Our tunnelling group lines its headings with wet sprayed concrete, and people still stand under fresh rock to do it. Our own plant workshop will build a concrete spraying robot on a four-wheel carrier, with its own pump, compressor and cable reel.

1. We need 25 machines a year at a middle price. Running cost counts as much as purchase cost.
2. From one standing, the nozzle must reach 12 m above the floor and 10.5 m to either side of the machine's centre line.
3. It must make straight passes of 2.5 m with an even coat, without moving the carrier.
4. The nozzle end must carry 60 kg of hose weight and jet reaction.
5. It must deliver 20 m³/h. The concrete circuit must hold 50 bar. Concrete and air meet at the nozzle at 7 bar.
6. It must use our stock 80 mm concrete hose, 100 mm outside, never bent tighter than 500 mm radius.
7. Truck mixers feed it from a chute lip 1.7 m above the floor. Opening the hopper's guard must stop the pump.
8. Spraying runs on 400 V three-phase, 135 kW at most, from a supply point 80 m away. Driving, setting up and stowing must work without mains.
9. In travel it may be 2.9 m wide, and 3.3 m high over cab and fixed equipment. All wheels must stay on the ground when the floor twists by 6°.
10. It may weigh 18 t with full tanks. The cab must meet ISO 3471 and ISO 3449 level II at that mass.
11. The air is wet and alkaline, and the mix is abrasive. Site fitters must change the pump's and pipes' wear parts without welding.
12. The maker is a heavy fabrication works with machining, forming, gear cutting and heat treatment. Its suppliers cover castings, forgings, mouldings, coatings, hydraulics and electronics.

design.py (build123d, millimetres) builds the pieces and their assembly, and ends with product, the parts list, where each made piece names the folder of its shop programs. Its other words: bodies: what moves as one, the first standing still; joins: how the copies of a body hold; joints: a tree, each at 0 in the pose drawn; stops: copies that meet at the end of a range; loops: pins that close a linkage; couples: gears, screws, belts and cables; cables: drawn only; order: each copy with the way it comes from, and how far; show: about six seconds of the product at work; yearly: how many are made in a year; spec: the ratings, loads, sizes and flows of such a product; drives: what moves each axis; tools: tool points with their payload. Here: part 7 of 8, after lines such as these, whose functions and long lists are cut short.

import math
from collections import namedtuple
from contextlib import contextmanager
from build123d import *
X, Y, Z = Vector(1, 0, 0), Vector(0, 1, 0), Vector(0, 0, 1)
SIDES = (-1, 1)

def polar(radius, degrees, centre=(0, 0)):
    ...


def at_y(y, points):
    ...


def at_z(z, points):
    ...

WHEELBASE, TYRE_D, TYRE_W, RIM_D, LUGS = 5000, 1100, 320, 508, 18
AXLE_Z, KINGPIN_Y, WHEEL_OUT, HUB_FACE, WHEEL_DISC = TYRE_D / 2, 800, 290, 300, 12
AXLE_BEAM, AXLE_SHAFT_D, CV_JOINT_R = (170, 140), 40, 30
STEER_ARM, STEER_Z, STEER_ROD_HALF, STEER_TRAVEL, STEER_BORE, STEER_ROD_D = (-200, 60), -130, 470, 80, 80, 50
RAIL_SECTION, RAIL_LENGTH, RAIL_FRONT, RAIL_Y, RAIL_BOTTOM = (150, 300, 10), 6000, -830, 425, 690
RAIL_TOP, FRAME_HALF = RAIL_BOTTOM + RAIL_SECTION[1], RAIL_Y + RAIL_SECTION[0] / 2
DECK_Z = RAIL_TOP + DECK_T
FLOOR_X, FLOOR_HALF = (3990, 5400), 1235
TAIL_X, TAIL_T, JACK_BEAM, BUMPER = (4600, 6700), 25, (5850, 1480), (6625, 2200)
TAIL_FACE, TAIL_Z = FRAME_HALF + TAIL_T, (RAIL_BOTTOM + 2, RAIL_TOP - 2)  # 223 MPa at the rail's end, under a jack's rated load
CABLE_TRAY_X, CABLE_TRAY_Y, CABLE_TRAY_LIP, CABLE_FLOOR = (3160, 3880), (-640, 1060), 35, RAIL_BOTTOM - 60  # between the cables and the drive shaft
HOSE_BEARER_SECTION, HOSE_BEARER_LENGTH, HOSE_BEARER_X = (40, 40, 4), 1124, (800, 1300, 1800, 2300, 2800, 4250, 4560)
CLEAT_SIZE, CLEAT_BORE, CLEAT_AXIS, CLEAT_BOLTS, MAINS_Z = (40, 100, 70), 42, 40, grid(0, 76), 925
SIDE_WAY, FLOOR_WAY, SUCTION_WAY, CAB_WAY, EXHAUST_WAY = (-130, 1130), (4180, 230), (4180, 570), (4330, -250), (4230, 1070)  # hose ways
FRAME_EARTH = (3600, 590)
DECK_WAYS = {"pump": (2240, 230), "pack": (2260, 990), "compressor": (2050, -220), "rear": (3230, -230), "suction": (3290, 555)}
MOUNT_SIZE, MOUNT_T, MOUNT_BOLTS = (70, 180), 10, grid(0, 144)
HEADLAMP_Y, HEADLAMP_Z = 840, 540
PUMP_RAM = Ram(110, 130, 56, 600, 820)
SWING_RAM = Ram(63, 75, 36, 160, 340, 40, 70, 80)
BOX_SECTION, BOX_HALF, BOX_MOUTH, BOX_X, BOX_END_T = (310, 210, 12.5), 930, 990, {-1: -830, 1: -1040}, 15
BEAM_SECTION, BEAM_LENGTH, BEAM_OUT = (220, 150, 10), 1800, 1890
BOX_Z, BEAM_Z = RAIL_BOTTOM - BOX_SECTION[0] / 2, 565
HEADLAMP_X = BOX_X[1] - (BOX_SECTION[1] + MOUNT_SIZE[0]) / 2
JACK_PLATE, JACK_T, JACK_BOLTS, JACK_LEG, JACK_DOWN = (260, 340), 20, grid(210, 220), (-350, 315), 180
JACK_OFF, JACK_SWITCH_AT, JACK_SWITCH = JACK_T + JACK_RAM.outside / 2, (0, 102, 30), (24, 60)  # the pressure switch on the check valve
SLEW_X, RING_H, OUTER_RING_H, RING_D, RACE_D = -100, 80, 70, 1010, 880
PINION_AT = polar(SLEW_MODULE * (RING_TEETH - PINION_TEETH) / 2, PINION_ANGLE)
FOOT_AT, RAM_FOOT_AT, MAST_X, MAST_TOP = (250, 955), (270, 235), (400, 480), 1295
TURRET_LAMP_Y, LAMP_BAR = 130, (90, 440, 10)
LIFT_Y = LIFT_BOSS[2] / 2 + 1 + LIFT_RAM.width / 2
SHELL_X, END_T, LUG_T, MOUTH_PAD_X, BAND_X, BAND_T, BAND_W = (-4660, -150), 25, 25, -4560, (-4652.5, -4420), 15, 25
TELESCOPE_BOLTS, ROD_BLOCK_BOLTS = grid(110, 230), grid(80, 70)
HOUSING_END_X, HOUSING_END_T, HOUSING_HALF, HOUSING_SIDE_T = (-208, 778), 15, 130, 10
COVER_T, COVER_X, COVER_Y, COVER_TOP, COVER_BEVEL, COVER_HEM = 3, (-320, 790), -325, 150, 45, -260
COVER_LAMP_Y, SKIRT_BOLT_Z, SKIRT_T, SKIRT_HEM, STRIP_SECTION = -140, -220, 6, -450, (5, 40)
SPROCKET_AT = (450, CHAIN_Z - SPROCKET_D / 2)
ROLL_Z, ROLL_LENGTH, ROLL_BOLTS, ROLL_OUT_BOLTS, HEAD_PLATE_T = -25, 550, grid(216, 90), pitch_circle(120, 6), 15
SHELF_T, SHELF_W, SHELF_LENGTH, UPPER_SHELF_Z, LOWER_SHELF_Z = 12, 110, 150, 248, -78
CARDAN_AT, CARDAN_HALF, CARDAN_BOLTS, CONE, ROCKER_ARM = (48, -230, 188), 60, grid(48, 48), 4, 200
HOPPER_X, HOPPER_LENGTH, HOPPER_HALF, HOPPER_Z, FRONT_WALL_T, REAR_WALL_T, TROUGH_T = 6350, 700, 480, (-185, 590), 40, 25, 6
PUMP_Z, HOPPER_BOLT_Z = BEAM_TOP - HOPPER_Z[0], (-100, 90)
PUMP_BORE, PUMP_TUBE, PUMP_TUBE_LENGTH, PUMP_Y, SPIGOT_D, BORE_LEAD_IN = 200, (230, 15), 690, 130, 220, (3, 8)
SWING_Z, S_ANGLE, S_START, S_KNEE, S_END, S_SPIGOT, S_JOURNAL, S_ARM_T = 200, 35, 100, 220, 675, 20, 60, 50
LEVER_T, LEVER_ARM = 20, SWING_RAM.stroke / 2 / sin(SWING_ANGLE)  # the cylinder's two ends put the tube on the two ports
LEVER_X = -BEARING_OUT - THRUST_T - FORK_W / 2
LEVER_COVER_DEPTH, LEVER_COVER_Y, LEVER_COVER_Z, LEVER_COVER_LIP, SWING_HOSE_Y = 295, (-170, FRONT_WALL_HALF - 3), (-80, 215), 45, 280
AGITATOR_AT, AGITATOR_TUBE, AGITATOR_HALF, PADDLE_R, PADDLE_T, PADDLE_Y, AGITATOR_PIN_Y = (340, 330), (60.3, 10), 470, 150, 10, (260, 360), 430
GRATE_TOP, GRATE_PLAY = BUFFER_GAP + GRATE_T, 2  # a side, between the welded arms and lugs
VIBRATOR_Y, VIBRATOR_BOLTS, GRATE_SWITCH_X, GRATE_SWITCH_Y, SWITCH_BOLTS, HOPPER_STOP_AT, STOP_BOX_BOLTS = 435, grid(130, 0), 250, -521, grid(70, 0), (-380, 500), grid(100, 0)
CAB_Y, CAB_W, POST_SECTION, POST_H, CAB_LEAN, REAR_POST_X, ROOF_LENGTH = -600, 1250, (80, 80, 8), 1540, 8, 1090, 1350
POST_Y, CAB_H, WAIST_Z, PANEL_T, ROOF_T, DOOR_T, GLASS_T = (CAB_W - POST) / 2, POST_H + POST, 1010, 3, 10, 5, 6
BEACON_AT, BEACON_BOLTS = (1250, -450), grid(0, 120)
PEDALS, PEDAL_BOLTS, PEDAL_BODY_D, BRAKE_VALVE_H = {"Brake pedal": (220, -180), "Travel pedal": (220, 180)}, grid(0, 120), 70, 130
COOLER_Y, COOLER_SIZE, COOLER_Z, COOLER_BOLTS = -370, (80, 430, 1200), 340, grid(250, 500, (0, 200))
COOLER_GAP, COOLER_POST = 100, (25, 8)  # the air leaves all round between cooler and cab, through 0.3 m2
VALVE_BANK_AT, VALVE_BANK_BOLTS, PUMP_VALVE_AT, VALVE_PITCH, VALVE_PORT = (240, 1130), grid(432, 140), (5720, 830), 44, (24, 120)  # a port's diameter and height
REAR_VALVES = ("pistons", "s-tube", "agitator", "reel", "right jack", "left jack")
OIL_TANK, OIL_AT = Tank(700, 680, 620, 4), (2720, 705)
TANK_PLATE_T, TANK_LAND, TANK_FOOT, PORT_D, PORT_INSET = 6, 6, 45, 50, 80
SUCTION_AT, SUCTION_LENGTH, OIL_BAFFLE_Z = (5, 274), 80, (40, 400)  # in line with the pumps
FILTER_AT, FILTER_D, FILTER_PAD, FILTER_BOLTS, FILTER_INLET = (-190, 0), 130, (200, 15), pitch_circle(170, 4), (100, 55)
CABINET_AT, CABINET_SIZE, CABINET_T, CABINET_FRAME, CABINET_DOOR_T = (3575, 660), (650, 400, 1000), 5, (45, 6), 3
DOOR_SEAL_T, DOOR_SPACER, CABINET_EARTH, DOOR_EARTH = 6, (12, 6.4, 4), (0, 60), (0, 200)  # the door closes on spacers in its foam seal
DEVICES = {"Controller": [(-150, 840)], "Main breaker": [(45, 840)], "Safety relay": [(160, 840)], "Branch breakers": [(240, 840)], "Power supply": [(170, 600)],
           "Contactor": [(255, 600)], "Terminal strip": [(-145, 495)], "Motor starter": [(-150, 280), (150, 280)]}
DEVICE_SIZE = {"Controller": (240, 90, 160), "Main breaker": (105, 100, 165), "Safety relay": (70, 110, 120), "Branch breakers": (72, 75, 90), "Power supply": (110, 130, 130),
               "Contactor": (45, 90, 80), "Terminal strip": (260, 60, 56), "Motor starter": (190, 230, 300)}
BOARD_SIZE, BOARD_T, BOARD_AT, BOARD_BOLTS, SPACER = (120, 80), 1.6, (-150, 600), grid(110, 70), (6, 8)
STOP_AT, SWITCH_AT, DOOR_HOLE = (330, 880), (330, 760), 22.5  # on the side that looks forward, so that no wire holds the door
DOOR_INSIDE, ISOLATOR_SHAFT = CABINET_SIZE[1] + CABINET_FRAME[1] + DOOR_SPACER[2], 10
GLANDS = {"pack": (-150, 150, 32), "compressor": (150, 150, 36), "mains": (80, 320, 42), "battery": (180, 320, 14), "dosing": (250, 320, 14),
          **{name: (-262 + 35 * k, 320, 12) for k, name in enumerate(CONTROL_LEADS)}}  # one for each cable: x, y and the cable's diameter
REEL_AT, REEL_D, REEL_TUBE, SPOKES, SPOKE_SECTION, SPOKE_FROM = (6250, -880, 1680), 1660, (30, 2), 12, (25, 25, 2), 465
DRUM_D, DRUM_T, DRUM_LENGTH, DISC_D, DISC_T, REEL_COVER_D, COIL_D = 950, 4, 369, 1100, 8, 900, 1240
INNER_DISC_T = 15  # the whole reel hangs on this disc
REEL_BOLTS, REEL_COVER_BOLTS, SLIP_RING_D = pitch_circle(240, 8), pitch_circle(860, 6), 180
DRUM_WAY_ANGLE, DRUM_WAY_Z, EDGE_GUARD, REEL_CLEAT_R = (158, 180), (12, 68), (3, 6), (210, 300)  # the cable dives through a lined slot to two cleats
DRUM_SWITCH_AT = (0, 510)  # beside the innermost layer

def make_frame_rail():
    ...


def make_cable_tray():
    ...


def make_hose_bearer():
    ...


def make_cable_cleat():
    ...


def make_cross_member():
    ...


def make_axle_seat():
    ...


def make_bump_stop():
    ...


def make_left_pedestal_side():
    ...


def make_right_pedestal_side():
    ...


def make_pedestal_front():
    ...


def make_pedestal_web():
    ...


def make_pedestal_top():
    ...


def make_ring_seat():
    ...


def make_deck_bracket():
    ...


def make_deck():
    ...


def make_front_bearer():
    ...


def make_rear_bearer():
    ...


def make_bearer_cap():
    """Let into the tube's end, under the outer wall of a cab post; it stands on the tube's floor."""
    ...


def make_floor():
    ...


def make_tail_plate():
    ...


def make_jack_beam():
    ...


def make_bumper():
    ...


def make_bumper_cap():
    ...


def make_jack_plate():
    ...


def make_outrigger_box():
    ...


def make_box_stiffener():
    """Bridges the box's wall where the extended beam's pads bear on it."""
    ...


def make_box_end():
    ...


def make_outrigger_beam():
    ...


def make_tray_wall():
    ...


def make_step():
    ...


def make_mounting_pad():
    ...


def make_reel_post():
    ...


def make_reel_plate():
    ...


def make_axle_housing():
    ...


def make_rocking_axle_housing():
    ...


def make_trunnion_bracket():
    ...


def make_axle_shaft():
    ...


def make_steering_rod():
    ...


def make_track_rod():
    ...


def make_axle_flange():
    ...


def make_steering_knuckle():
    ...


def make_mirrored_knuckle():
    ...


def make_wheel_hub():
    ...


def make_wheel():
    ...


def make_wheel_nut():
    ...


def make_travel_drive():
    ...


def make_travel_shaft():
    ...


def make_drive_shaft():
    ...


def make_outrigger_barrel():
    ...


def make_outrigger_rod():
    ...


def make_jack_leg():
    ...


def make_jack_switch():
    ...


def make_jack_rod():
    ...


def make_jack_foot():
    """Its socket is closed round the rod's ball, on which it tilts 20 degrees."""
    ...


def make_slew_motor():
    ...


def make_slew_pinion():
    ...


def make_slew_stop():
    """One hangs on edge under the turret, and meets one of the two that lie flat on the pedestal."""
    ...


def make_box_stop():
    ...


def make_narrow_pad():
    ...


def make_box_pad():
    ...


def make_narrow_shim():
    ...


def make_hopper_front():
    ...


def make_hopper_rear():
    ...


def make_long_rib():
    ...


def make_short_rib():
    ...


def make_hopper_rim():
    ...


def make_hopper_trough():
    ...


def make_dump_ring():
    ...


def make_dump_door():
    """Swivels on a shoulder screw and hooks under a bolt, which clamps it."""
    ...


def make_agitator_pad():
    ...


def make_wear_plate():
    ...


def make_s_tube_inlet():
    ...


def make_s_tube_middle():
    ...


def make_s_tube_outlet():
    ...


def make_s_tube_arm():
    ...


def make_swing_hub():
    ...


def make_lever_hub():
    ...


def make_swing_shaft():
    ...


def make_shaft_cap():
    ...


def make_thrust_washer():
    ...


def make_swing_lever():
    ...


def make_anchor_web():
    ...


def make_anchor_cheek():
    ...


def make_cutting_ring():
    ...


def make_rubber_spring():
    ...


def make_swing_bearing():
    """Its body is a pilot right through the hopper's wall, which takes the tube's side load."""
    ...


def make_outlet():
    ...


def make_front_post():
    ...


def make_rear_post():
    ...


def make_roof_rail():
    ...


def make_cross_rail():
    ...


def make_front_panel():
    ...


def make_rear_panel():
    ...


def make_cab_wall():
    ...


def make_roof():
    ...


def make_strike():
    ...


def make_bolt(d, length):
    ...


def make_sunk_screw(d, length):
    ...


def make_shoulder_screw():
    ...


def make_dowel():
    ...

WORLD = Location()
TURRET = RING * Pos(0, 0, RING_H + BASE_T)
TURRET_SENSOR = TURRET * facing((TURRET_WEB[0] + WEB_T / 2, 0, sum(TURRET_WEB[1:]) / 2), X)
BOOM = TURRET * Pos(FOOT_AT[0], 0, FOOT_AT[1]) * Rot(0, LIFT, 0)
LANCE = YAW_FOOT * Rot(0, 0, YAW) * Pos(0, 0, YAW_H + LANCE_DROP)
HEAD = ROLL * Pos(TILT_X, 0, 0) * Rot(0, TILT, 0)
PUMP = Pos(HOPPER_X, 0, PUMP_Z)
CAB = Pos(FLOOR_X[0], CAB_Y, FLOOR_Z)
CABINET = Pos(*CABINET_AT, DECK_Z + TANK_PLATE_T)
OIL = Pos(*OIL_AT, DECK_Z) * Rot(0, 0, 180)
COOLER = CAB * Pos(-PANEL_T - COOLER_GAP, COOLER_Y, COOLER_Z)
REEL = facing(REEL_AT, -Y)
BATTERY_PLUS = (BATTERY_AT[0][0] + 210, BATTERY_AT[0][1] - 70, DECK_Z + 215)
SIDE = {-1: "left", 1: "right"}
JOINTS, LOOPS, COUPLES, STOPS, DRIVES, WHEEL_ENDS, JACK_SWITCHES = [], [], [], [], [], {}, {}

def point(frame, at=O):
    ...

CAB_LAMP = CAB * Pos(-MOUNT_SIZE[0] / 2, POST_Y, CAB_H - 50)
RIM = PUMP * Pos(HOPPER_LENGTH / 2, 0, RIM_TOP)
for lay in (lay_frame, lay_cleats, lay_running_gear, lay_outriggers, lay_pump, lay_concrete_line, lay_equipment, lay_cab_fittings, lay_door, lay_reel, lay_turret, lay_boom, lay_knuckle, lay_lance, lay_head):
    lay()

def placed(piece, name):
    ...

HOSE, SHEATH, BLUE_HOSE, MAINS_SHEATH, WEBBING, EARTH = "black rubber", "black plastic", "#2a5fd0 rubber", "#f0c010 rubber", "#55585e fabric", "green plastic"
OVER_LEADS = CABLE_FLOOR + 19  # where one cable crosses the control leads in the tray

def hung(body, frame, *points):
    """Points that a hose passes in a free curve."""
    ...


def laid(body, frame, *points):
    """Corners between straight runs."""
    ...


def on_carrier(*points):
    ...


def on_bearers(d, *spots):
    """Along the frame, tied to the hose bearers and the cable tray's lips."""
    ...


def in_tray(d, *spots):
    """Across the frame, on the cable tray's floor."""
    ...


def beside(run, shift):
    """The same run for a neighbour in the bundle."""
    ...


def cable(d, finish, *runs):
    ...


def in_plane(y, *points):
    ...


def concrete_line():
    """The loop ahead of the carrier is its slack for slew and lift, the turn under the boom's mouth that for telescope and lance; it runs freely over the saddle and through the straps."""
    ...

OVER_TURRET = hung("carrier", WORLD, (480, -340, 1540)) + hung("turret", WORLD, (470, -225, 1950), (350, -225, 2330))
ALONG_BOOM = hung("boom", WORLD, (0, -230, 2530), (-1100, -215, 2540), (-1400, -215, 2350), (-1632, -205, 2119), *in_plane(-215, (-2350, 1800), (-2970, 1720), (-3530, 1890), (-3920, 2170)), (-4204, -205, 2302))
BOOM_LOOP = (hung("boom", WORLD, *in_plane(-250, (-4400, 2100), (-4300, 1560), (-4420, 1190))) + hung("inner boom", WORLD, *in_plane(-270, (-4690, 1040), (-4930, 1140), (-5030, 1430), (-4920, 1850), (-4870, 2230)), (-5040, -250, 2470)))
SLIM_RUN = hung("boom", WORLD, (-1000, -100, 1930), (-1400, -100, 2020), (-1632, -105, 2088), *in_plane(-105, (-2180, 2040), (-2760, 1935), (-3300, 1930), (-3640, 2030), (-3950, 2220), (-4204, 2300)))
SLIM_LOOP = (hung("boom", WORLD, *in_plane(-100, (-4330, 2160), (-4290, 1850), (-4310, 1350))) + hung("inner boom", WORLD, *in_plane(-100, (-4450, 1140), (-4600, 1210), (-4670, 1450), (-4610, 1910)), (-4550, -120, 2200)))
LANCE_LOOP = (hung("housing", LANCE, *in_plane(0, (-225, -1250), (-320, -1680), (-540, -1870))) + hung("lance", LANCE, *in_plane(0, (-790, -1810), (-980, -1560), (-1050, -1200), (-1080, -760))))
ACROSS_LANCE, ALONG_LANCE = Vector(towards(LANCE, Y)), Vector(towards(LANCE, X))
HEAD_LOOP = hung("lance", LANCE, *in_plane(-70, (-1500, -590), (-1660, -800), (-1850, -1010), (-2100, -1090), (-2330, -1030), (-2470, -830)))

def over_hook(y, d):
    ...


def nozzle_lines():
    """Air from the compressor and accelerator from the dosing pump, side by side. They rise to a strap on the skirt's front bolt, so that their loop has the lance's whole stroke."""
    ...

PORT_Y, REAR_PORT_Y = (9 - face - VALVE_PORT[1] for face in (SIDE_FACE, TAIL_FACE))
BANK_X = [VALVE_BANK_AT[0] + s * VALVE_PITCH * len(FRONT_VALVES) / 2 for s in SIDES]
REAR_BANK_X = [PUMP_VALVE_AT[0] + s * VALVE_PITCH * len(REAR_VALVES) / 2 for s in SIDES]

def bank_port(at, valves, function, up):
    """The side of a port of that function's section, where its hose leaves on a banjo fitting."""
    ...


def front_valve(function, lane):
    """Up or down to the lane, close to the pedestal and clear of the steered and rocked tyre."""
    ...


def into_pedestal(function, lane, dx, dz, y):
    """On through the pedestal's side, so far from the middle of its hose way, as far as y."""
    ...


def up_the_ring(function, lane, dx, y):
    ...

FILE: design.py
def boom_hoses():
    barrel = lambda s, y: laid(f"{SIDE[s]} lift barrel", WORLD, (-480, s * y, 2010))
    lift = [cable(25, HOSE, up_the_ring("lift", 1305, 22, 0), barrel(-1, 0)), cable(25, HOSE, barrel(-1, LIFT_Y - 45), barrel(1, LIFT_Y - 45))]  # a tee feeds both cylinders
    valve = lambda x: laid("housing", LANCE, (x, -200, -100), (x, -200, -250))
    to_head = lambda x, y: valve(x) + hung("housing", LANCE, (x - 110, y - 70, -480), (-240, y, -850)) + beside(LANCE_LOOP, ACROSS_LANCE * y + Vector(0, 0, -30)) + over_hook(y + 122, 25)
    under_roll = lambda y: hung("lance", LANCE, (-1430, y, -380), (-1550, y, -240), (-1680, y, -280), (-1810, y, -400))
    return [*lift, cable(20, HOSE, into_pedestal("slew", 1270, 58, 0, 0), on_carrier((SIDE_WAY[0] + 58, 0, 900), (SLEW_X + PINION_AT[0] - 23, PINION_AT[1] - 50, 900))),
            cable(25, HOSE, up_the_ring("telescope", 1340, -15, -45), laid("turret", WORLD, (260, 0, 2020)), laid("boom", BOOM, (110, 0, TELESCOPE_BOLTS[0][1]), (SHELL_X[1], 0, TELESCOPE_BOLTS[0][1]))),
            cable(28, HOSE, up_the_ring("pitch", 1375, -52, 50), hung("turret", WORLD, (-130, 55, 1820), (-60, -30, 2040)), hung("boom", WORLD, (-230, -80, 2150), (-600, -95, 2070)), SLIM_RUN, SLIM_LOOP, hung("pitch barrel", WORLD, (-4620, -170, 2450)), laid("pitch barrel", WORLD, (-4845, -190, 2540), (-4845, -40, 2540))),
            cable(50, HOSE, front_valve("head", 1400), OVER_TURRET, ALONG_BOOM, BOOM_LOOP, hung("knuckle", WORLD, (-5330, -225, 2490), (-5621, -205, 2562)),
                  hung("knuckle", WORLD, (-5800, -215, 2660), (-5840, -200, 2810), (-5700, -195, 3010)), valve(80)[::-1]),  # pressure and return for the head's valves
            cable(25, HOSE, to_head(-50, -225), hung("lance", LANCE, (-1440, -110, -330)), laid("lance", LANCE, (-1530, -140, -130), (-1530, -40, -130))),
            cable(25, HOSE, to_head(-20, -195), under_roll(-50), hung("roll bracket", LANCE, (-2020, -20, -360), (-2190, 0, -220)), laid("roll bracket", LANCE, (-2230, 0, -25), (-2105, 0, -25))),
            cable(25, HOSE, to_head(10, -165), beside(HEAD_LOOP, ACROSS_LANCE * 36 + Z * 20)[:-1], hung("roll bracket", LANCE, (-2420, -60, -790), (-2290, -120, -570)),
                  laid("tilt bracket", HEAD, (CARDAN_AT[0], CARDAN_AT[1], -380), (CARDAN_AT[0], CARDAN_AT[1], LOWER_SHELF_Z - 140))),
            cable(16, HOSE, laid("housing", LANCE, (155, -200, -100), (155, -200, -330)), hung("knuckle", WORLD, (-5440, -260, 2900), (-5499, -230, 2810)), laid("knuckle", WORLD, (-5470, -170, 2640), (-5499, 0, 2640), (-5499, 0, 2762))),
            cable(16, HOSE, laid("housing", LANCE, (192, -185, -40), (450, -185, -40), (450, -185, SPROCKET_AT[1] + 75)))]


def outrigger_hoses():
    """With the leads of the jacks' and the beams' switches, which are tied to them."""
    hoses = []
    for s in SIDES:
        body, x, y = f"{SIDE[s]} outrigger", BOX_X[s], BEAM_OUT + JACK_T + JACK_OFF
        if s < 0:  # each beam's cylinder is fed at the far side
            to_jack = front_valve("left jack", 895) + on_carrier((-520, PORT_Y, 895), (-760, -700, 860), (-760, -860, 860))
            to_beam = front_valve("right outrigger", 920) + on_carrier((-520, PORT_Y - 10, 920), (BOX_X[1], -720, 920), (BOX_X[1], -1080, 900))
        else:
            to_jack = into_pedestal("right jack", 970, 20, -45, 700) + on_carrier((-720, 700, 1085))
            to_beam = into_pedestal("left outrigger", 945, -20, -45, 640) + on_carrier((BOX_X[-1], 640, 1085), (BOX_X[-1], 1080, 900))
        loop = hung("carrier", WORLD, (-725, s * 1060, 800), (x + 130, s * 1300, 500)) + hung(body, WORLD, (x + 160, s * 1700, 520))
        to_beam += on_carrier((BOX_X[-s], s * 1080, BOX_Z))
        hoses.append(cable(16, HOSE, to_jack, loop, laid(body, WORLD, (x + 170, s * y, 800), (x + 80, s * y, 800))))
        hoses.append(cable(16, HOSE, to_beam, on_carrier((BOX_X[-s], s * BOX_HALF, BOX_Z))))
        joined, tied = 2 if s < 0 else 3, (12, 12, 12)
        hoses.append(cable(6, SHEATH, on_carrier((BANK_X[0], -578 - 8 * s, 1068)), beside(to_jack[joined:] + loop, tied), laid(body, WORLD, (x + 190, s * y, 800), (x + 190, s * y, 960)),
                           laid(body, JACK_SWITCHES[f"front {SIDE[s]}"], (0, 0, 110), (0, 0, JACK_SWITCH[1]))))
        hoses.append(cable(6, SHEATH, on_carrier((BANK_X[0], -578 - 8 * s, 1120)), beside(to_beam[joined:], tied), on_carrier((BOX_X[-s] + 9, s * BOX_HALF, BOX_Z + 9))))
    return hoses


def rear_valve(function, lane):
    x, z = bank_port(PUMP_VALVE_AT, REAR_VALVES, function, math.copysign(30, lane - PUMP_VALVE_AT[1]))
    return on_carrier((x, REAR_PORT_Y, z), (x, REAR_PORT_Y, lane))


def pump_hoses():
    leg, barrel, motor_x, x = JACK_BEAM[1] / 2 + 2 * JACK_T, PUMP_RAM.outside / 2, HOPPER_X + AGITATOR_AT[0], JACK_BEAM[0]
    swing_z = PUMP_Z + SWING_Z + LEVER_ARM - 6
    return [cable(25, HOSE, rear_valve("pistons", 1090), on_carrier((5390, -400, 1090), (5390, -PUMP_Y, 1090), (5390, -PUMP_Y, PUMP_Z + barrel))),
            cable(25, HOSE, rear_valve("pistons", 620), on_carrier((5480, -200, 620), (5390, PUMP_Y, 620), (5390, PUMP_Y, PUMP_Z - barrel))),
            cable(25, HOSE, on_carrier((4780, barrel - PUMP_Y, PUMP_Z), (4780, PUMP_Y - barrel, PUMP_Z))),  # the piston that is drawn back drives the other forward
            cable(20, HOSE, rear_valve("s-tube", 1060), on_carrier((5800, -480, 1250), (5880, SWING_HOSE_Y, swing_z)), laid("swing barrel", WORLD, (HOPPER_X + LEVER_X - SWING_RAM.outside / 2, SWING_HOSE_Y, swing_z))),
            cable(20, HOSE, rear_valve("agitator", 1060), on_carrier((5850, -480, 1300), (6050, 600, 1400), (motor_x, 600, 1400), (motor_x, 600, PUMP_Z + AGITATOR_AT[1] + 55))),
            cable(16, HOSE, on_carrier((motor_x, 660, PUMP_Z + AGITATOR_AT[1] + 55), (motor_x, 660, 1330)), hung("carrier", WORLD, (motor_x + 10, 770, 1500)),
                  hung("grate", RIM, (0, 650, 230), (0, 480, 200), (0, VIBRATOR_Y, GRATE_TOP + 100))),  # the vibrator, in series
            cable(20, HOSE, rear_valve("reel", 1200), on_carrier((6000, -755, 1200), (6250, -755, 1200), (6250, -755, 1390))),
            cable(16, HOSE, rear_valve("right jack", 1060), on_carrier((x - 60, leg + 80, 1060), (x - 60, leg + 80, BEAM_Z + JACK_LEG[1]))),
            cable(16, HOSE, rear_valve("left jack", 950), on_carrier((x, -leg - 30, 950), (x, -leg - 30, BEAM_Z + JACK_LEG[1])))]


def running_hoses():
    """Travel, steering and brakes, from the diesel's pumps."""
    (fx, fy), (cx, cy), steer_z, (px, py, pz) = FLOOR_WAY, CAB_WAY, AXLE_Z + STEER_Z + STEER_BORE / 2 + 8, point(CAB, (*PEDALS["Brake pedal"], 30 - BRAKE_VALVE_H))
    r, beam = PEDAL_BODY_D / 2, AXLE_BEAM[0] / 2
    hoses = [cable(30, HOSE, on_carrier((4110, 545, 1432), (4110, fy + 20, 1432), (fx - 20, fy + 20, 1150), *on_bearers(30, (fx - 20, 275), (2720, 275)), (2570, 270, 598))),  # travel
             cable(16, HOSE, on_carrier((4230, 545, 1432), (4230, fy + 20, 1432), (fx + 30, fy + 20, 1070), (cx + 10, cy + 25, 1070), (cx + 10, cy + 25, 1420), (cx + 10, CAB_Y + 55, 1420))),  # to the steering valve
             cable(16, HOSE, on_carrier((cx + 30, CAB_Y + 55, 1360), (cx + 30, cy, 1360), *on_bearers(16, (cx + 30, cy), (4560, -268), (4700, -268)), (4900, -255, 670), (5200, -255, 660), (5200, -200, steer_z))),  # and on to the axles
             cable(16, HOSE, on_carrier((cx - 20, CAB_Y + 55, 1360), (cx - 20, cy, 1360), *on_bearers(16, (cx - 20, cy), (4150, -313), (700, -313)), (200, -200, 750), (-200, -200, 750)),
                   laid("front axle", WORLD, (-200, -200, steer_z))),
             cable(12, HOSE, on_carrier((4260, 545, 1432), (4260, fy - 10, 1432), (fx + 57, fy - 10, 1150), (fx + 57, fy - 10, 1030), (px, -100, 1030), (px, py + 150, pz), (px, py + r, pz))),  # to the brake valve
             cable(12, HOSE, on_carrier((px + r, py, pz), (px + 210, py, pz), (px + 210, -235, 1030), *on_bearers(12, (px + 210, -235), (4620, -235)), (4780, -310, AXLE_Z),
                                        (WHEELBASE - beam, -310, AXLE_Z))),  # a circuit for each axle
             cable(12, HOSE, on_carrier((px, py, pz - 30), (px, py, 640), (4130, -343, 640), *on_bearers(12, (3990, -343), (700, -343)), (300, -310, 520)), laid("front axle", WORLD, (180, -310, AXLE_Z), (beam, -310, AXLE_Z)))]
    for end, body, x, way in (("front", "front axle", 0, 1), ("rear", "carrier", WHEELBASE, -1)):
        for label, corner in WHEEL_ENDS[end].items():
            s = math.copysign(1, corner.position.Y)
            hoses.append(cable(12, HOSE, laid(body, WORLD, (x + way * beam, s * 590, AXLE_Z), (x + way * 220, s * 590, AXLE_Z)), laid(f"{label} knuckle", corner, (-s * way * 240, -150, 0), (-s * way * 150, -150, 0))))
    return hoses


def carrier_hoses():
    pump, rear, (sx, _), (fx, fy), inlet = DECK_WAYS["pump"], DECK_WAYS["rear"], DECK_WAYS["suction"], FLOOR_WAY, REAR_BANK_X[0]
    cooler_x, cooler_y, cooler_z = point(COOLER, (-COOLER_SIZE[0] / 2, COOLER_SIZE[1] / 2, -COOLER_SIZE[2] / 2))
    stub, (ix, iy, iz) = point(OIL, (OIL_TANK.length / 2 + 20, SUCTION_AT[0], TANK_PLATE_T + SUCTION_AT[1])), point(OIL * Pos(*FILTER_AT, TANK_PLATE_T + OIL_TANK.height + FILTER_PAD[1]), (0, *FILTER_INLET))
    return [cable(100, HOSE, on_carrier((stub[0] - 50, *stub[1:]), (2180, *stub[1:]))),  # suction, 0.6 m/s
            cable(45, HOSE, on_carrier((3115, 525, 1088), (sx, 530, 1088), (sx, 530, 745), (SUCTION_WAY[0], 530, 745), (SUCTION_WAY[0], 535, 1200), (SUCTION_WAY[0], 600, 1340))),  # the diesel's suction
            cable(30, HOSE, on_carrier((2090, 610, 1282), (2090, 390, 1282), (690, 390, 1282), (690, -565, 1170), (BANK_X[1], -565, 1170))),  # boom circuit
            cable(36, HOSE, on_carrier((BANK_X[1], -565, 1085), (540, -565, 1085), *on_bearers(36, (640, -553), (3400, -553)), (cooler_x, -1100, 720), (cooler_x, -1100, cooler_z))),  # returns to the cooler
            cable(42, HOSE, on_carrier((inlet, -580, 835), (4900, -580, 835), *on_bearers(42, (4620, -555), (4150, -555)), (cooler_x, -830, 720), (cooler_x, -830, cooler_z))),
            cable(50, HOSE, on_carrier((cooler_x, cooler_y, iz), (cooler_x, 350, iz), (ix, 350, iz), (ix, iy, iz))),  # and on to the filter, 2.8 m/s
            cable(35, HOSE, on_carrier((1880, 590, 1282), (1880, 460, 1282), (1960, 300, 1200), (*pump, 1180), *on_bearers(35, pump, (HOSE_BEARER_X[-1], pump[1]), (HOSE_BEARER_X[-1], -200)), (5240, -230, 730),
                                       (5290, -330, 560), (5400, -570, 540), (5430, -570, 790), (inlet, -570, 790))),  # the large pump feeds only the pistons
            cable(20, HOSE, on_carrier((2140, 610, 1282), (2140, 300, 1250), (3100, 300, 1250), (3300, 470, 1270), (3700, 470, 1270), (3700, 470, 1045), (3785, 440, 1045))),  # the small one also charges the accumulator
            cable(20, HOSE, on_carrier((4150, 545, 1432), (4150, fy - 15, 1432), (fx + 5, fy - 15, 1150), (fx + 5, fy - 15, 900), (3970, fy - 15, 900), (3970, fy - 15, 1075), (3850, 375, 1060))),  # as does the diesel's auxiliary pump
            cable(20, HOSE, on_carrier((3810, 375, 1045), (3740, 170, 1045), (3170, 170, 1045), (3170, 325, 1045), (2350, 325, 1045), (730, 325, 1045), (730, -585, 1128), (BANK_X[1], -585, 1128))),  # which so works boom and jacks without mains
            cable(60, "steel", on_carrier((4440, 890, 1792), (EXHAUST_WAY[0], 890, 1792), (*EXHAUST_WAY, 1400), (*EXHAUST_WAY, 1000))),  # flexible exhaust pipe
            cable(12, HOSE, on_carrier((2855, -535, 528), (2855, -329, 528), *on_bearers(12, (3050, -329), (3960, -329)), (3960, -329, 960), (fx + 25, fy - 45, 960), (fx + 25, fy - 45, 1250),
                                       (4500, fy - 45, 1250), (4500, 448, 1250))),  # fuel
            cable(25, HOSE, on_carrier((3245, -580, 1078), (3235, -430, 1110), (3300, -400, 1122))),  # accelerator to the dosing pump
            cable(20, HOSE, on_carrier((1055, -535, 528), (1055, -290, 528), *on_bearers(20, (1220, -290), (rear[0] + 40, -290)), (rear[0] + 40, rear[1] - 20, 860), (rear[0] + 40, rear[1] - 20, 1050), (3500, -170, 1070), (3830, -230, 1100),
                                       (3830, -140, 1100))),  # water to the washer
            cable(16, HOSE, on_carrier((3880, 420, 1045), (3970, 420, 1045), (3970, 305, 1045), *on_bearers(16, (3970, 305), (4350, 305)), (4560, 305, 734), (4560, -325, 734), (5190, -325, 772),
                                       (5215, -325, 640), (5380, -630, 640), (5400, -602, 785), (inlet, -602, 785))),  # the accumulator's block to the rear valves' second inlet
            cable(16, HOSE, on_carrier((2168, 610, 1282), (2168, 520, 1282), (2168, 325, 1100), (3170, 325, 1100), (3170, 170, 1100), (3720, 170, 1112), (3775, 115, 1112))),  # the washer's motor, from the small pump
            cable(16, HOSE, on_carrier((4080, 590, 1422), (3970, 590, 1422), (3970, 100, 1422), (3830, 100, 1300), (3830, 100, 1167))),  # or from the diesel's
            cable(20, HOSE, on_carrier((3830, -140, 1150), (3830, -330, 1200), (3770, -740, 1150), (3770, -740, 780), *on_bearers(20, (3550, -524), (680, -524), (540, -560)), (400, -590, 840), (100, -590, 845))),
            cable(36, BLUE_HOSE, hung("carrier", WORLD, *in_plane(-590, (100, 845), (-270, 860), (-585, 900), (-700, 1070), (-560, 1250), (-260, 1330)), (-100, -565, 1320), (120, -520, 1314)))]


def gland(name, high, low):
    """From that height in the cabinet, down through its gland to that height over the ground."""
    x, y, _ = GLANDS[name]
    return laid("carrier", CABINET, (x, y, high), (x, y, low - DECK_Z - TANK_PLATE_T))


def in_cabinet(*points):
    return laid("carrier", CABINET, *points)


# From the reel: in cleats down its post and along the inside of the frame, and then into the cable tray.
MAINS_RUN = on_carrier((REEL_AT[0] - 300, -470, 1640), (REEL_AT[0], CLEAT_AXIS - TAIL_FACE, 1480),
                       *at_z(MAINS_Z, [(REEL_AT[0], CLEAT_AXIS - TAIL_FACE), (6000, -400), *[(x, CLEAT_AXIS - FRAME_HALF) for x in (5880, 5440)],
                                       *[(x, CLEAT_AXIS - FRAME_HALF + RAIL_SECTION[0]) for x in (5220, 4230)]]),
                       *on_bearers(42, (4010, -200), (CABINET_AT[0] + GLANDS["mains"][0], -200)))


def power_cables():
    (x, y, z), (fx, fy, fz), (mx, my, _), (ex, ez) = REEL_AT, BATTERY_PLUS, GLANDS["mains"], CABINET_EARTH
    (px, py), (cx, cy), (rx, ry) = (DECK_WAYS[name] for name in ("pack", "compressor", "rear"))
    return [cable(42, MAINS_SHEATH, hung("reel", WORLD, (x + COIL_D / 2 + 10, -1075, z), (x + COIL_D / 2 + 35, -1075, z - 200)), hung("carrier", WORLD, (x + 720, -1000, 700), (x + 800, -700, 120), (x + 1100, -300, 22), (x + 1500, -100, 22))),
            cable(42, SHEATH, laid("reel", REEL, *at_z(INNER_DISC_T + CLEAT_AXIS, [polar(DRUM_D / 2 + 25, DRUM_WAY_ANGLE[0] - 1), (-DRUM_D / 2 - 25, 0), (-SLIP_RING_D / 2, 0)]))),  # its inner end
            cable(42, SHEATH, on_carrier((x - 130, -765, z), (x - 300, -765, z)), MAINS_RUN, on_carrier(*in_tray(42, (CABINET_AT[0] + mx, 70))), gland("mains", 850, CABLE_FLOOR + 21)[::-1],
                  in_cabinet((mx - 10, 105, 850))),  # to the main breaker
            cable(32, SHEATH, in_cabinet((15, 55, 757), (15, 55, 640), (38, 160, 480), (38, 160, 300), (-55, 160, 300))),  # and on to each starter
            cable(36, SHEATH, in_cabinet((75, 55, 757), (75, 55, 430))),
            cable(12, SHEATH, in_cabinet((80, 55, 922), (80, 55, 975), (215, 35, 975), (215, 35, 885))),  # to the branch breakers
            cable(8, SHEATH, in_cabinet((215, 35, 795), (215, 35, 665))),
            cable(32, SHEATH, gland("pack", 130, RAIL_BOTTOM + 16), on_carrier(*on_bearers(32, (3050, 530), (px, 530)), (px, py, 760), (px, py, 1552), (1260, py, 1552), (1260, 810, 1552))),
            cable(36, SHEATH, gland("compressor", 130, CABLE_FLOOR + 18), on_carrier(*in_tray(36, (3725, 200)), (3725, 30, 725), *on_bearers(36, (3300, -120), (cx, cy)), (cx, cy, DECK_Z))),
            cable(12, SHEATH, in_cabinet((265, 35, 795), (265, 35, 640))),  # the dosing pump is fed through its contactor
            cable(14, SHEATH, in_cabinet((265, 35, 560), (265, 35, 490)), gland("dosing", 490, CABLE_FLOOR + 7),
                  on_carrier(*in_tray(14, (3825, -270)), *at_z(OVER_LEADS, [(3600, -270), (rx - 30, ry - 20)]), (rx - 30, ry - 20, 1232), (3445, -265, 1232))),
            cable(14, SHEATH, in_cabinet((180, 135, 600)), gland("battery", 600, CABLE_FLOOR + 7),
                  on_carrier(*in_tray(14, (3795, 850), (3795, -240)), *at_z(OVER_LEADS, [(3600, -240), (rx - 25, ry + 30)]), (rx - 25, ry + 30, 1310), (fx - 20, fy, 1310), (fx - 20, fy, fz + 35))),
            cable(14, SHEATH, on_carrier((fx + 20, fy, fz + 35), (fx + 20, fy, 1350), (3950, fy + 100, 1350), (3950, 490, 1302), (4280, 490, 1302))),  # to the starter motor
            cable(14, SHEATH, on_carrier((3650, 80, 1237), (3650, 80, 1300), (3650, 260, 1300), (3650, 260, 1237))),
            cable(14, SHEATH, on_carrier((3650, 400, 1237), (3650, 400, 1302), (3720, 530, 1302), (4280, 530, 1302))),
            cable(14, SHEATH, on_carrier((3659, 400, 1227), (3725, 400, 1227), (3725, 520, 1140), (*FRAME_EARTH, 1100), (*FRAME_EARTH, DECK_Z + 18))),
            cable(10, EARTH, in_cabinet((mx - 34, my, 6), (mx - 34, my, ez), (ex, 150, ez), (ex, 20, ez))),
            cable(6, EARTH, in_cabinet((ex + 4, 16, ez), (30, 16, ez), (30, 120, 110), *[(DOOR_EARTH[0], y, DOOR_EARTH[1]) for y in (300, DOOR_INSIDE - 13)])),
            cable(10, EARTH, in_cabinet((ex, -5, ez), (ex, -50, ez)), on_carrier((FRAME_EARTH[0] - 8, FRAME_EARTH[1] + 8, DECK_Z + 8)))]

def cabinet_wires():
    (bx, bz), side = BOARD_AT, -CABINET_SIZE[0] / 2
    top = DEVICES["Terminal strip"][0][1] + DEVICE_SIZE["Terminal strip"][2] / 2
    wires = [(5, (side + 45, *STOP_AT), (-200, *STOP_AT), (-100, 250, 930), (170, 250, 930), (170, 200, 850), (170, 115, 850)),  # stop button to safety relay
             (5, (side + 60, *SWITCH_AT), (-150, *SWITCH_AT), (-150, 200, 820), (-150, 95, 820)),  # key switch to controller
             (5, (side + 60, SWITCH_AT[0] - 7, SWITCH_AT[1]), (-180, 270, SWITCH_AT[1]), (-180, 270, 895), (150, 270, 895), (150, 200, 870), (150, 115, 870)),  # and its mode contacts to the safety relay
             (5, (-60, 55, 920), (-60, 55, 955), (160, 80, 955), (160, 80, 900)),  # the radio receiver's stop and dead-man contacts, to the safety relay
             (5, (170, 50, 780), (170, 50, 665)),  # the safety relay's supply
             (5, (140, 30, 900), (140, 30, 955), (-60, 30, 955), (-60, 30, 920)),  # and its outputs: to the controller,
             (5, (185, 70, 780), (185, 70, 715), (295, 70, 700), (295, 70, 380), (245, 70, 380)),  # to the starters,
             (5, (55, 50, 380), (-55, 50, 380)),
             (5, (150, 55, 780), (150, 55, 690), (245, 55, 690), (245, 55, 640)),  # to the dosing pump's contactor,
             (5, (135, 20, 780), (135, 20, 720), (20, 18, 700), (0, 21, bz - 16), (bx + 58, 21, bz - 16)),  # to J2,
             (8, (135, 78, 780), (135, 95, 720), (-30, 95, 720), (-30, 25, 570), (-30, 25, top)),  # and to the strip, for the enable lines, the diesel and the outer switches
             (5, (-190, 40, 760), (-190, 40, 720), (bx - 100, 21, 670), (bx - 100, 21, bz - 16), (bx - 58, 21, bz - 16)),  # J4
             (8, (115, 21, bz + 15), (bx + 58, 21, bz + 15)),  # J1
             (6, (bx - 58, 21, bz + 15), (bx - 118, 30, bz + 15), (bx - 118, 25, top)),  # J3 to the strip
             (5, (bx - 58, 21, bz - 22), (bx - 85, 21, bz - 22), (bx - 85, 21, top)),  # J4 to the strip
             (6, (-60, 32, 760), (-60, 32, top)),  # fieldbus
             (5, (0, 30, 757), (0, 30, 735), (-45, 30, 720), (-45, 30, top)),  # the main breaker's undervoltage release
             (8, (200, 70, 665), (200, 70, 690), (240, 65, 750), (240, 65, 820)),  # 24 V to its branch breaker
             (8, (245, 80, 840), (245, 160, 840), (245, 160, 680), (100, 160, 680), (100, 110, 495), (25, 110, 495), (25, 45, 495), (-15, 45, 495))]  # and on to the strip
    return [cable(d, SHEATH, in_cabinet(*points)) for d, *points in wires]


def control_lead(name, y, *points):
    """From the terminal strip through its gland, across in the cable tray as far as y, and on."""
    (x, _, d), z = GLANDS[name], DEVICES["Terminal strip"][0][1]
    return cable(d, SHEATH, in_cabinet((x, CABINET_T + DEVICE_SIZE["Terminal strip"][1], z)), gland(name, z, CABLE_FLOOR + d / 2), on_carrier(*in_tray(d, (CABINET_AT[0] + x, y)), *points))


def signal_cables():
    (rx, ry), (cx, cy), (reel_x, _, reel_z), bus = DECK_WAYS["rear"], CAB_WAY, REEL_AT, SIDE_WAY[1] + 55
    fan_x, (box_x, box_y, box_z) = -PANEL_T - COOLER_GAP - COOLER_SIZE[0] / 2, point(PUMP, (HOPPER_LENGTH + 30, *HOPPER_STOP_AT))
    lamp_back = lambda body, frame, y: laid(body, frame, (80, y, 75), (30, y, 75))
    mast = TURRET * Pos(sum(MAST_X) / 2, 0, MAST_TOP + LAMP_BAR[2])
    jack_x, jack_y, jack_z = JACK_SWITCHES["rear right"].position + Vector(JACK_SWITCH[0] / 2, 0, 45)
    return [control_lead("front valves", -507, *on_bearers(12, (3215, -507), (700, -507)), (700, -507, 1000), (640, -540, 1128), (BANK_X[1], -540, 1128)),
            control_lead("lamps", -507, *[(x, -507, 708) for x in (3270, 780)], (660, -528, 790), (-1160, -535, 780), (HEADLAMP_X - 10, -650, 625), (HEADLAMP_X - 10, 56 - HEADLAMP_Y, 625)),
            control_lead("dump valve", -60, *at_z(OVER_LEADS, [(3383, ry + 45), (rx, ry + 45)]), (rx, ry + 45, 1040), (3400, -140, 1040), (3715, -125, 1040), (3715, 100, 1030), (3830, 250, 1030), (3830, 370, 1030)),
            control_lead("fans", -960, (FLOOR_X[0] + fan_x, -960, 640), (FLOOR_X[0] + fan_x, -960, 892)),
            control_lead("cab", 0, *at_z(OVER_LEADS, [(3453, -120), (3700, -120)]), *on_bearers(12, (3790, -120), (4200, -120), (cx - 45, cy + 20)), (cx - 45, cy + 20, 1540), (cx - 20, CAB_Y + 55, 1540)),
            control_lead("rear valves", -555, *in_tray(12, (3750, -555)), (3890, -555, 700), (4050, -555, 740), (4610, -555, 738), (4890, -575, 863), (REAR_BANK_X[0], -575, 863)),
            control_lead("hopper", -533, *in_tray(12, (3750, -533)), *at_y(-533, [(3890, 700), (4100, 735), (5250, 745), (5480, 686), (6900, 686), (box_x, 1150), (box_x, box_z)]), (box_x, box_y - 38, box_z)),
            control_lead("reel", -162, *in_tray(12, (3700, -162)), *on_bearers(12, (3790, -162)), *[at + Y * 38 for _, at, _ in MAINS_RUN[-2:0:-1]], (reel_x - 260, -440, reel_z + 20), (reel_x - 260, -705, reel_z + 45),
                         (reel_x - 122, -705, reel_z + 45)),
            cable(6, SHEATH, on_carrier((REAR_BANK_X[1], -560, 800), (5950, -560, 800), (5950, -jack_y, 800), (5950, -jack_y, jack_z), (jack_x, -jack_y, jack_z))),  # the rear jacks' switches
            cable(6, SHEATH, on_carrier((REAR_BANK_X[1], -560, 830), (5900, -560, 830), (5900, -560, 992), (5900, jack_y, 992), (5900, jack_y, jack_z), (jack_x, jack_y, jack_z))),
            cable(6, SHEATH, on_carrier((box_x, box_y, box_z + 38), (box_x, box_y, box_z + 70), (box_x, GRATE_SWITCH_Y, box_z + 70)), laid("carrier", RIM, (HOPPER_LENGTH / 2 + 30, GRATE_SWITCH_Y, 20), (GRATE_SWITCH_X + 25, GRATE_SWITCH_Y, 20))),
            cable(6, SHEATH, laid("reel", REEL, (0, DRUM_SWITCH_AT[1] - 18, -12), (0, 145, -12))),
            cable(6, SHEATH, laid("carrier", CAB, (*PEDALS["Travel pedal"], -50), (*PEDALS["Travel pedal"], -100)), on_carrier((cx + 45, cy - 30, 1052), (cx + 45, cy - 30, 1240), (cx + 45, CAB_Y + 55, 1240))),
            cable(8, SHEATH, on_carrier((cx - 15, CAB_Y + 55, 1480), (cx - 15, cy + 40, 1480), (cx - 15, cy + 40, 1110), (FLOOR_WAY[0], FLOOR_WAY[1] - 45, 1110), (FLOOR_WAY[0], FLOOR_WAY[1] - 45, 1520),
                                        (FLOOR_WAY[0], 500, 1520), (4280, 500, 1520))),  # instrument panel to the diesel
            cable(8, SHEATH, laid("carrier", CAB, (-PANEL_T - COOLER_GAP, COOLER_Y + 180, 900), (-8, COOLER_Y + 180, 900), (-8, COOLER_Y + 300, 990), (-8, POST_Y + 50, 990), (30, POST_Y + 50, 1060), (30, POST_Y + 50, CAB_H + 35),
                                         (-5, POST_Y + 40, CAB_H + 35))),
            cable(8, SHEATH, lamp_back("carrier", CAB_LAMP * Pos(0, 0, MOUNT_T), 0)[::-1], laid("carrier", CAB, (BEACON_AT[0] - 120, BEACON_AT[1], CAB_H + 25), (BEACON_AT[0] - 45, BEACON_AT[1], CAB_H + 25))),
            cable(8, SHEATH, on_carrier((HEADLAMP_X + 15, 56 - HEADLAMP_Y, 605), (HEADLAMP_X + 15, HEADLAMP_Y - 56, 605))),
            cable(10, SHEATH, on_carrier((HEADLAMP_X + 15, 56 - HEADLAMP_Y, 645), (HEADLAMP_X + 15, -680, 645), (-1160, -550, 820), (-800, -550, bus), (-100, -550, bus), (-100, 70, bus)),
                  laid("turret", WORLD, (-100, 70, 1700), (300, 105, 2000), (310, 105, 2190), (400, 100, 2300), (430, 100, 2825)), laid("turret", mast, (30, 100, 75))),
            cable(8, SHEATH, laid("turret", mast, (0, TURRET_LAMP_Y - 56, 75), (0, 56 - TURRET_LAMP_Y, 75))),
            cable(12, SHEATH, on_carrier((BANK_X[0], -560, bus - 15), (-70, -560, bus - 15), (-70, -90, bus - 15)), laid("turret", WORLD, (-70, -90, 1500), (420, -90, 1500)), laid("turret", TURRET_SENSOR, (0, -120, 20), (0, -23, 20))),
            cable(12, SHEATH, laid("turret", TURRET_SENSOR, (0, 23, 20), (0, 100, 20), (-100, 320, 20)), laid("turret", WORLD, (200, -110, 2180)), laid("boom", BOOM, (-560, -150, -260), (-700, -150, -200), (-700, -150, -118))),
            cable(12, SHEATH, laid("boom", BOOM, (-723, -150, -95), (-1000, -150, -130)), beside(SLIM_RUN[1:] + SLIM_LOOP, (0, 22, 0)), hung("inner boom", WORLD, (-4700, -120, 2370), (-5010, -120, 2440), (-5240, -120, 2400)),
                  hung("knuckle", WORLD, (-5530, -60, 2290), (-5750, 40, 2400), (-5760, 150, 2700)), laid("knuckle", WORLD, (-5640, 155, 2917), (-5522, 155, 2917))),
            cable(10, SHEATH, laid("knuckle", WORLD, (-5476, 155, 2917), (-5400, 175, 2917), (-5400, 190, 3110), (-5423, 76, 3110))),
            cable(12, SHEATH, laid("knuckle", WORLD, (-5607, 0, 3110), (-5720, 0, 3110)), hung("knuckle", WORLD, (-5800, -80, 2880), (-5790, -260, 2650), (-5640, -330, 2700)), laid("housing", LANCE, (130, -200, -330), (130, -200, -100))),
            cable(8, SHEATH, laid("housing", LANCE, (192, -205, -10), (420, -270, -10), (440, -270, SPROCKET_AT[1] + 57))),
            cable(8, SHEATH, laid("housing", LANCE, (192, -170, 0), (700, -200, -120), (700, -200, -300), (850, -200, -300)), lamp_back("housing", LANCE * Pos(HOUSING_END_X[1], COVER_LAMP_Y, COVER_TOP + COVER_T), 0)),
            cable(10, SHEATH, laid("housing", LANCE, (35, -220, -100), (35, -220, -300)), hung("housing", LANCE, (-100, -250, -520), (-240, -140, -850)), beside(LANCE_LOOP, ACROSS_LANCE * -140), over_hook(-26, 10),
                  laid("lance", LANCE, (-1400, 0, -330), (-1400, 0, ROLL_Z - 90))),
            cable(8, SHEATH, laid("lance", LANCE, (-1750, 0, ROLL_Z - 90), (-1750, 0, -250)), hung("roll bracket", LANCE, (-1880, 30, -300)), laid("roll bracket", LANCE, (-2010, 50, -220), (-2010, 50, ROLL_Z - 67)))]


# Supplies
#   400 V, 250 A: trailing cable 3 x 95 mm2, the reel's slip ring, the main breaker with its earth-leakage relay and its handle on the door
#     The cable bears 301 A laid out, 241 A with one layer left on the drum, and 126 A with four. All loads take 237 A, and 105 A without the compressor,
#     which therefore starts only when the reel's pay-out switch reports the last layer. The drum's thermal switch drops the main breaker, which is set to 240 A.
#     With two turns left, the pay-out switch's second cam stops paying out and forward travel. Those turns and two cleats take any pull ahead of the slip ring.
#   earth: the trailing cable's earth core to the cabinet's stud, and from there to its door and to the frame
#   24 V, 40 A: the cabinet's power supply, with the two batteries behind their fuses, which the diesel's alternator also charges; minus is on the frame
#   bus cables, from the terminal strip: fieldbus pair, valve supply (J3), sensor supply (J4), lamp supply (20 A breaker) and minus, each on cores of its own
#   oil, 180 bar: the power pack, limited to 50 kW at the shaft: 112 l/min to the pistons, 76 l/min to the front and head valves, the accumulator and the washer;
#     the diesel's pumps for travel, steering and brakes, and 40 l/min for boom, jacks, reel and washer without mains
#   air, 7 bar: the compressor
# Consumer                                          Driver or input                      Lead
#   power pack 55 kW, 98 A                          first starter, fused                 4 x 35 mm2, from the breaker on
#   compressor 75 kW, 132 A                         second starter, fused                4 x 50 mm2, from the breaker on
#   dosing pump 2.2 kW, 5 A, with flowmeter         breaker 10 A, contactor, inverter    4 x 2.5 mm2 and bus
#   power supply, 2 A                               branch breaker 6 A                   4 x 1.5 mm2
#   diesel's starter motor                          battery fuse 250 A, instrument panel 50 mm2
#   travel pedal                                    instrument panel, diesel's pump      4 x 0.75 mm2
#   slew, lift, telescope, pitch, outriggers, jacks front valve bank, a section each     hoses through the slewing ring
#   yaw, lance slide, roll, tilt, circling          valve bank in the lance housing      hoses in the lance's loop
#   pistons, S-tube, agitator, reel, rear jacks     rear valve bank, a section each      hoses
#   wheel brakes, applied by springs                brake pedal's valve                  a hose to each axle
#   slew and slide brakes, holding valves           released by their axis's pressure    inside each unit
#   valve solenoids and dump valve, 4 A             output board J3, fuse F1, relay K1   bus cables
#   sensors of the eight axes and the turret, 1 A   controller, by fieldbus; board J4    bus cable, from one to the next along the boom
#   stop buttons at cabinet, cab, hopper and remote safety relay                         two channels; the cab's and the hopper's leads; radio
#   grate switch, dead-man switch, the key's modes  safety relay, inputs of their own    the hopper's lead; radio; 4 x 1 mm2
#   four jack switches, two beam end switches       safety relay, inputs of their own    4 x 0.5 mm2 to the valve banks, and on in their bus cables
#   starters, dosing contactor, K1                  safety relay, outputs 1 and 2        wires in the cabinet
#   enable lines of the valves, dump valve          safety relay, outputs 3 to 7         cores of the bus cables
#   diesel's run solenoid, brake release solenoid   safety relay, outputs 1 and 8        the cab's lead
#   pay-out switch, drum's thermal switch           controller, safety relay; release    the reel's lead, and two pilot rings
#   key switch                                      controller                           2 x 1 mm2
#   cooler fans 8 A, lamps and beacon 7 A           branch breaker 20 A                  the fans' and the lamps' leads, 2.5 mm2; bus cable to the lance's lamp
# Safety relay's output                             is on while no stop button is pressed, and
#   1 starters, K1, diesel                          always: only a stop button stops the motors, so that the air blows the nozzle clear after any other stop
#   2 dosing contactor, 3 pistons                   in "spray", with the dead-man switch held and the grate shut
#   4 S-tube, agitator, accumulator's valve         in "spray", with the grate shut; otherwise the bladder alone is shut off and emptied, and the pumps still feed banks and washer
#   5 lift, pitch and the head's turning axes       in "set up" or "spray", with the dead-man switch held
#   6 slew, telescope, lance slide                  as 5, with both beams out and all four jacks loaded; otherwise only toward the stowed pose, straight ahead and drawn in
#   7 jacks and beams                               in "set up"; up or in only with the boom stowed
#   8 brake release and travel                      in "drive", with no jack loaded and the boom stowed; the remote is not needed
CABLES = [*concrete_line(), *nozzle_lines(), *boom_hoses(), *outrigger_hoses(), *pump_hoses(), *running_hoses(), *carrier_hoses(), *power_cables(), *cabinet_wires(), *signal_cables()]

if __name__ == "__main__":
    assembly = Compound(children=[
        *placed(make_frame_rail(), "Frame rail"),  # Frame rail
        *placed(make_cross_member(), "Cross member"),  # Cross member
        *placed(make_axle_seat(), "Axle seat"),  # Axle seat
        *placed(make_bump_stop(), "Bump stop"),  # Bump stop
        *placed(make_cable_tray(), "Cable tray"),  # Cable tray
        *placed(make_hose_bearer(), "Hose bearer"),  # Hose bearer
        *placed(make_left_pedestal_side(), "Left pedestal side"),  # Left pedestal side
        *placed(make_tail_plate(), "Tail plate"),  # Tail plate
        *placed(make_right_pedestal_side(), "Right pedestal side"),  # Right pedestal side
        *placed(make_outrigger_box(), "Outrigger box"),  # Outrigger box
        *placed(make_box_end(), "Box end"),  # Box end
        *placed(make_box_stiffener(), "Box stiffener"),  # Box stiffener
        *placed(make_mounting_pad(), "Mounting pad"),  # Mounting pad
        *placed(make_pedestal_web(), "Pedestal web"),  # Pedestal web
        *placed(make_pedestal_front(), "Pedestal front"),  # Pedestal front
        *placed(make_pedestal_top(), "Pedestal top"),  # Pedestal top
        *placed(make_ring_seat(), "Ring seat"),  # Ring seat
        *placed(make_slew_stop(), "Slew stop"),  # Slew stop
        *placed(make_jack_beam(), "Jack beam"),  # Jack beam
        *placed(make_jack_plate(), "Jack plate"),  # Jack plate
        *placed(make_bumper(), "Bumper"),  # Bumper
        *placed(make_bumper_cap(), "Bumper cap"),  # Bumper cap
        *placed(make_reel_post(), "Reel post"),  # Reel post
        *placed(make_reel_plate(), "Reel plate"),  # Reel plate
        *placed(make_deck_bracket(), "Deck bracket"),  # Deck bracket
        *placed(make_deck(), "Deck"),  # Deck
        *placed(make_tray_wall(), "Tray wall"),  # Tray wall
        *placed(make_front_bearer(), "Front bearer"),  # Front bearer
        *placed(make_rear_bearer(), "Rear bearer"),  # Rear bearer
        *placed(make_bearer_cap(), "Bearer cap"),  # Bearer cap
        *placed(make_step(), "Step"),  # Step
        *placed(make_cable_cleat(), "Cable cleat"),  # Cable cleat
        *placed(make_bolt(8, 80), "Bolt M8x80"),  # Bolt M8x80
        *placed(make_floor(), "Floor"),  # Floor
        *placed(make_front_post(), "Front post"),  # Front post
        *placed(make_rear_post(), "Rear post"),  # Rear post
        *placed(make_cross_rail(), "Cross rail"),  # Cross rail
        *placed(make_roof_rail(), "Roof rail"),  # Roof rail
        *placed(make_front_panel(), "Front panel"),  # Front panel
        *placed(make_rear_panel(), "Rear panel"),  # Rear panel
        *placed(make_cab_wall(), "Cab wall"),  # Cab wall
        *placed(make_roof(), "Roof"),  # Roof
        *placed(make_strike(), "Strike"),  # Strike
        *placed(make_slew_motor(), "Slew motor"),  # Slew motor
        *placed(make_slew_pinion(), "Slew pinion"),  # Slew pinion
        *placed(make_bolt(16, 40), "Bolt M16x40"),  # Bolt M16x40
        *placed(make_travel_drive(), "Travel drive"),  # Travel drive
        *placed(make_travel_shaft(), "Travel shaft"),  # Travel shaft
        *placed(make_bolt(20, 45), "Bolt M20x45"),  # Bolt M20x45
        *placed(make_rocking_axle_housing(), "Rocking axle housing"),  # Rocking axle housing
        *placed(make_axle_flange(), "Axle flange"),  # Axle flange
        *placed(make_axle_shaft(), "Axle shaft"),  # Axle shaft
        *placed(make_steering_rod(), "Steering rod"),  # Steering rod
        *placed(make_wheel_hub(), "Wheel hub"),  # Wheel hub
        *placed(make_steering_knuckle(), "Steering knuckle"),  # Steering knuckle
        *placed(make_track_rod(), "Track rod"),  # Track rod
        *placed(make_mirrored_knuckle(), "Mirrored knuckle"),  # Mirrored knuckle
        *placed(make_trunnion_bracket(), "Trunnion bracket"),  # Trunnion bracket
        *placed(make_drive_shaft(), "Drive shaft"),  # Drive shaft
        *placed(make_bolt(10, 30), "Bolt M10x30"),  # Bolt M10x30
        *placed(make_wheel(), "Wheel"),  # Wheel
        *placed(make_wheel_nut(), "Wheel nut"),  # Wheel nut
        *placed(make_axle_housing(), "Axle housing"),  # Axle housing
        *placed(make_outrigger_beam(), "Outrigger beam"),  # Outrigger beam
        *placed(make_outrigger_barrel(), "Outrigger barrel"),  # Outrigger barrel
        *placed(make_outrigger_rod(), "Outrigger rod"),  # Outrigger rod
        *placed(make_bolt(12, 35), "Bolt M12x35"),  # Bolt M12x35
        *placed(make_narrow_shim(), "Narrow shim"),  # Narrow shim
        *placed(make_narrow_pad(), "Narrow pad"),  # Narrow pad
        *placed(make_sunk_screw(8, 25), "Sunk screw M8x25"),  # Sunk screw M8x25
        *placed(make_sunk_screw(12, 35), "Sunk screw M12x35"),  # Sunk screw M12x35
        *placed(make_box_pad(), "Box pad"),  # Box pad
        *placed(make_box_stop(), "Box stop"),  # Box stop
        *placed(make_bolt(12, 25), "Bolt M12x25"),  # Bolt M12x25
        *placed(make_jack_switch(), "Jack switch"),  # Jack switch
        *placed(make_bolt(6, 25), "Bolt M6x25"),  # Bolt M6x25
        *placed(make_jack_leg(), "Jack leg"),  # Jack leg
        *placed(make_jack_rod(), "Jack rod"),  # Jack rod
        *placed(make_jack_foot(), "Jack foot"),  # Jack foot
        *placed(make_hopper_front(), "Hopper front"),  # Hopper front
        *placed(make_hopper_trough(), "Hopper trough"),  # Hopper trough
        *placed(make_hopper_rear(), "Hopper rear"),  # Hopper rear
        *placed(make_long_rib(), "Long rib"),  # Long rib
        *placed(make_short_rib(), "Short rib"),  # Short rib
        *placed(make_hopper_rim(), "Hopper rim"),  # Hopper rim
        *placed(make_agitator_pad(), "Agitator pad"),  # Agitator pad
        *placed(make_anchor_web(), "Anchor web"),  # Anchor web
        *placed(make_anchor_cheek(), "Anchor cheek"),  # Anchor cheek
        *placed(make_dump_ring(), "Dump ring"),  # Dump ring
        *placed(make_dowel(), "Dowel"),  # Dowel
        *placed(make_dump_door(), "Dump door"),  # Dump door
        *placed(make_shoulder_screw(), "Shoulder screw"),  # Shoulder screw
        *placed(make_wear_plate(), "Wear plate"),  # Wear plate
        *placed(make_bolt(12, 55), "Bolt M12x55"),  # Bolt M12x55
        *placed(make_s_tube_inlet(), "S-tube inlet"),  # S-tube inlet
        *placed(make_s_tube_middle(), "S-tube middle"),  # S-tube middle
        *placed(make_s_tube_outlet(), "S-tube outlet"),  # S-tube outlet
        *placed(make_s_tube_arm(), "S-tube arm"),  # S-tube arm
        *placed(make_swing_hub(), "Swing hub"),  # Swing hub
        *placed(make_rubber_spring(), "Rubber spring"),  # Rubber spring
        *placed(make_cutting_ring(), "Cutting ring"),  # Cutting ring
        *placed(make_outlet(), "Outlet"),  # Outlet
        *placed(make_bolt(16, 45), "Bolt M16x45"),  # Bolt M16x45
        *placed(make_swing_shaft(), "Swing shaft"),  # Swing shaft
        *placed(make_swing_bearing(), "Swing bearing"),  # Swing bearing
        *placed(make_bolt(20, 60), "Bolt M20x60"),  # Bolt M20x60
        *placed(make_lever_hub(), "Lever hub"),  # Lever hub
        *placed(make_swing_lever(), "Swing lever"),  # Swing lever
        *placed(make_shaft_cap(), "Shaft cap"),  # Shaft cap
        *placed(make_thrust_washer(), "Thrust washer"),  # Thrust washer
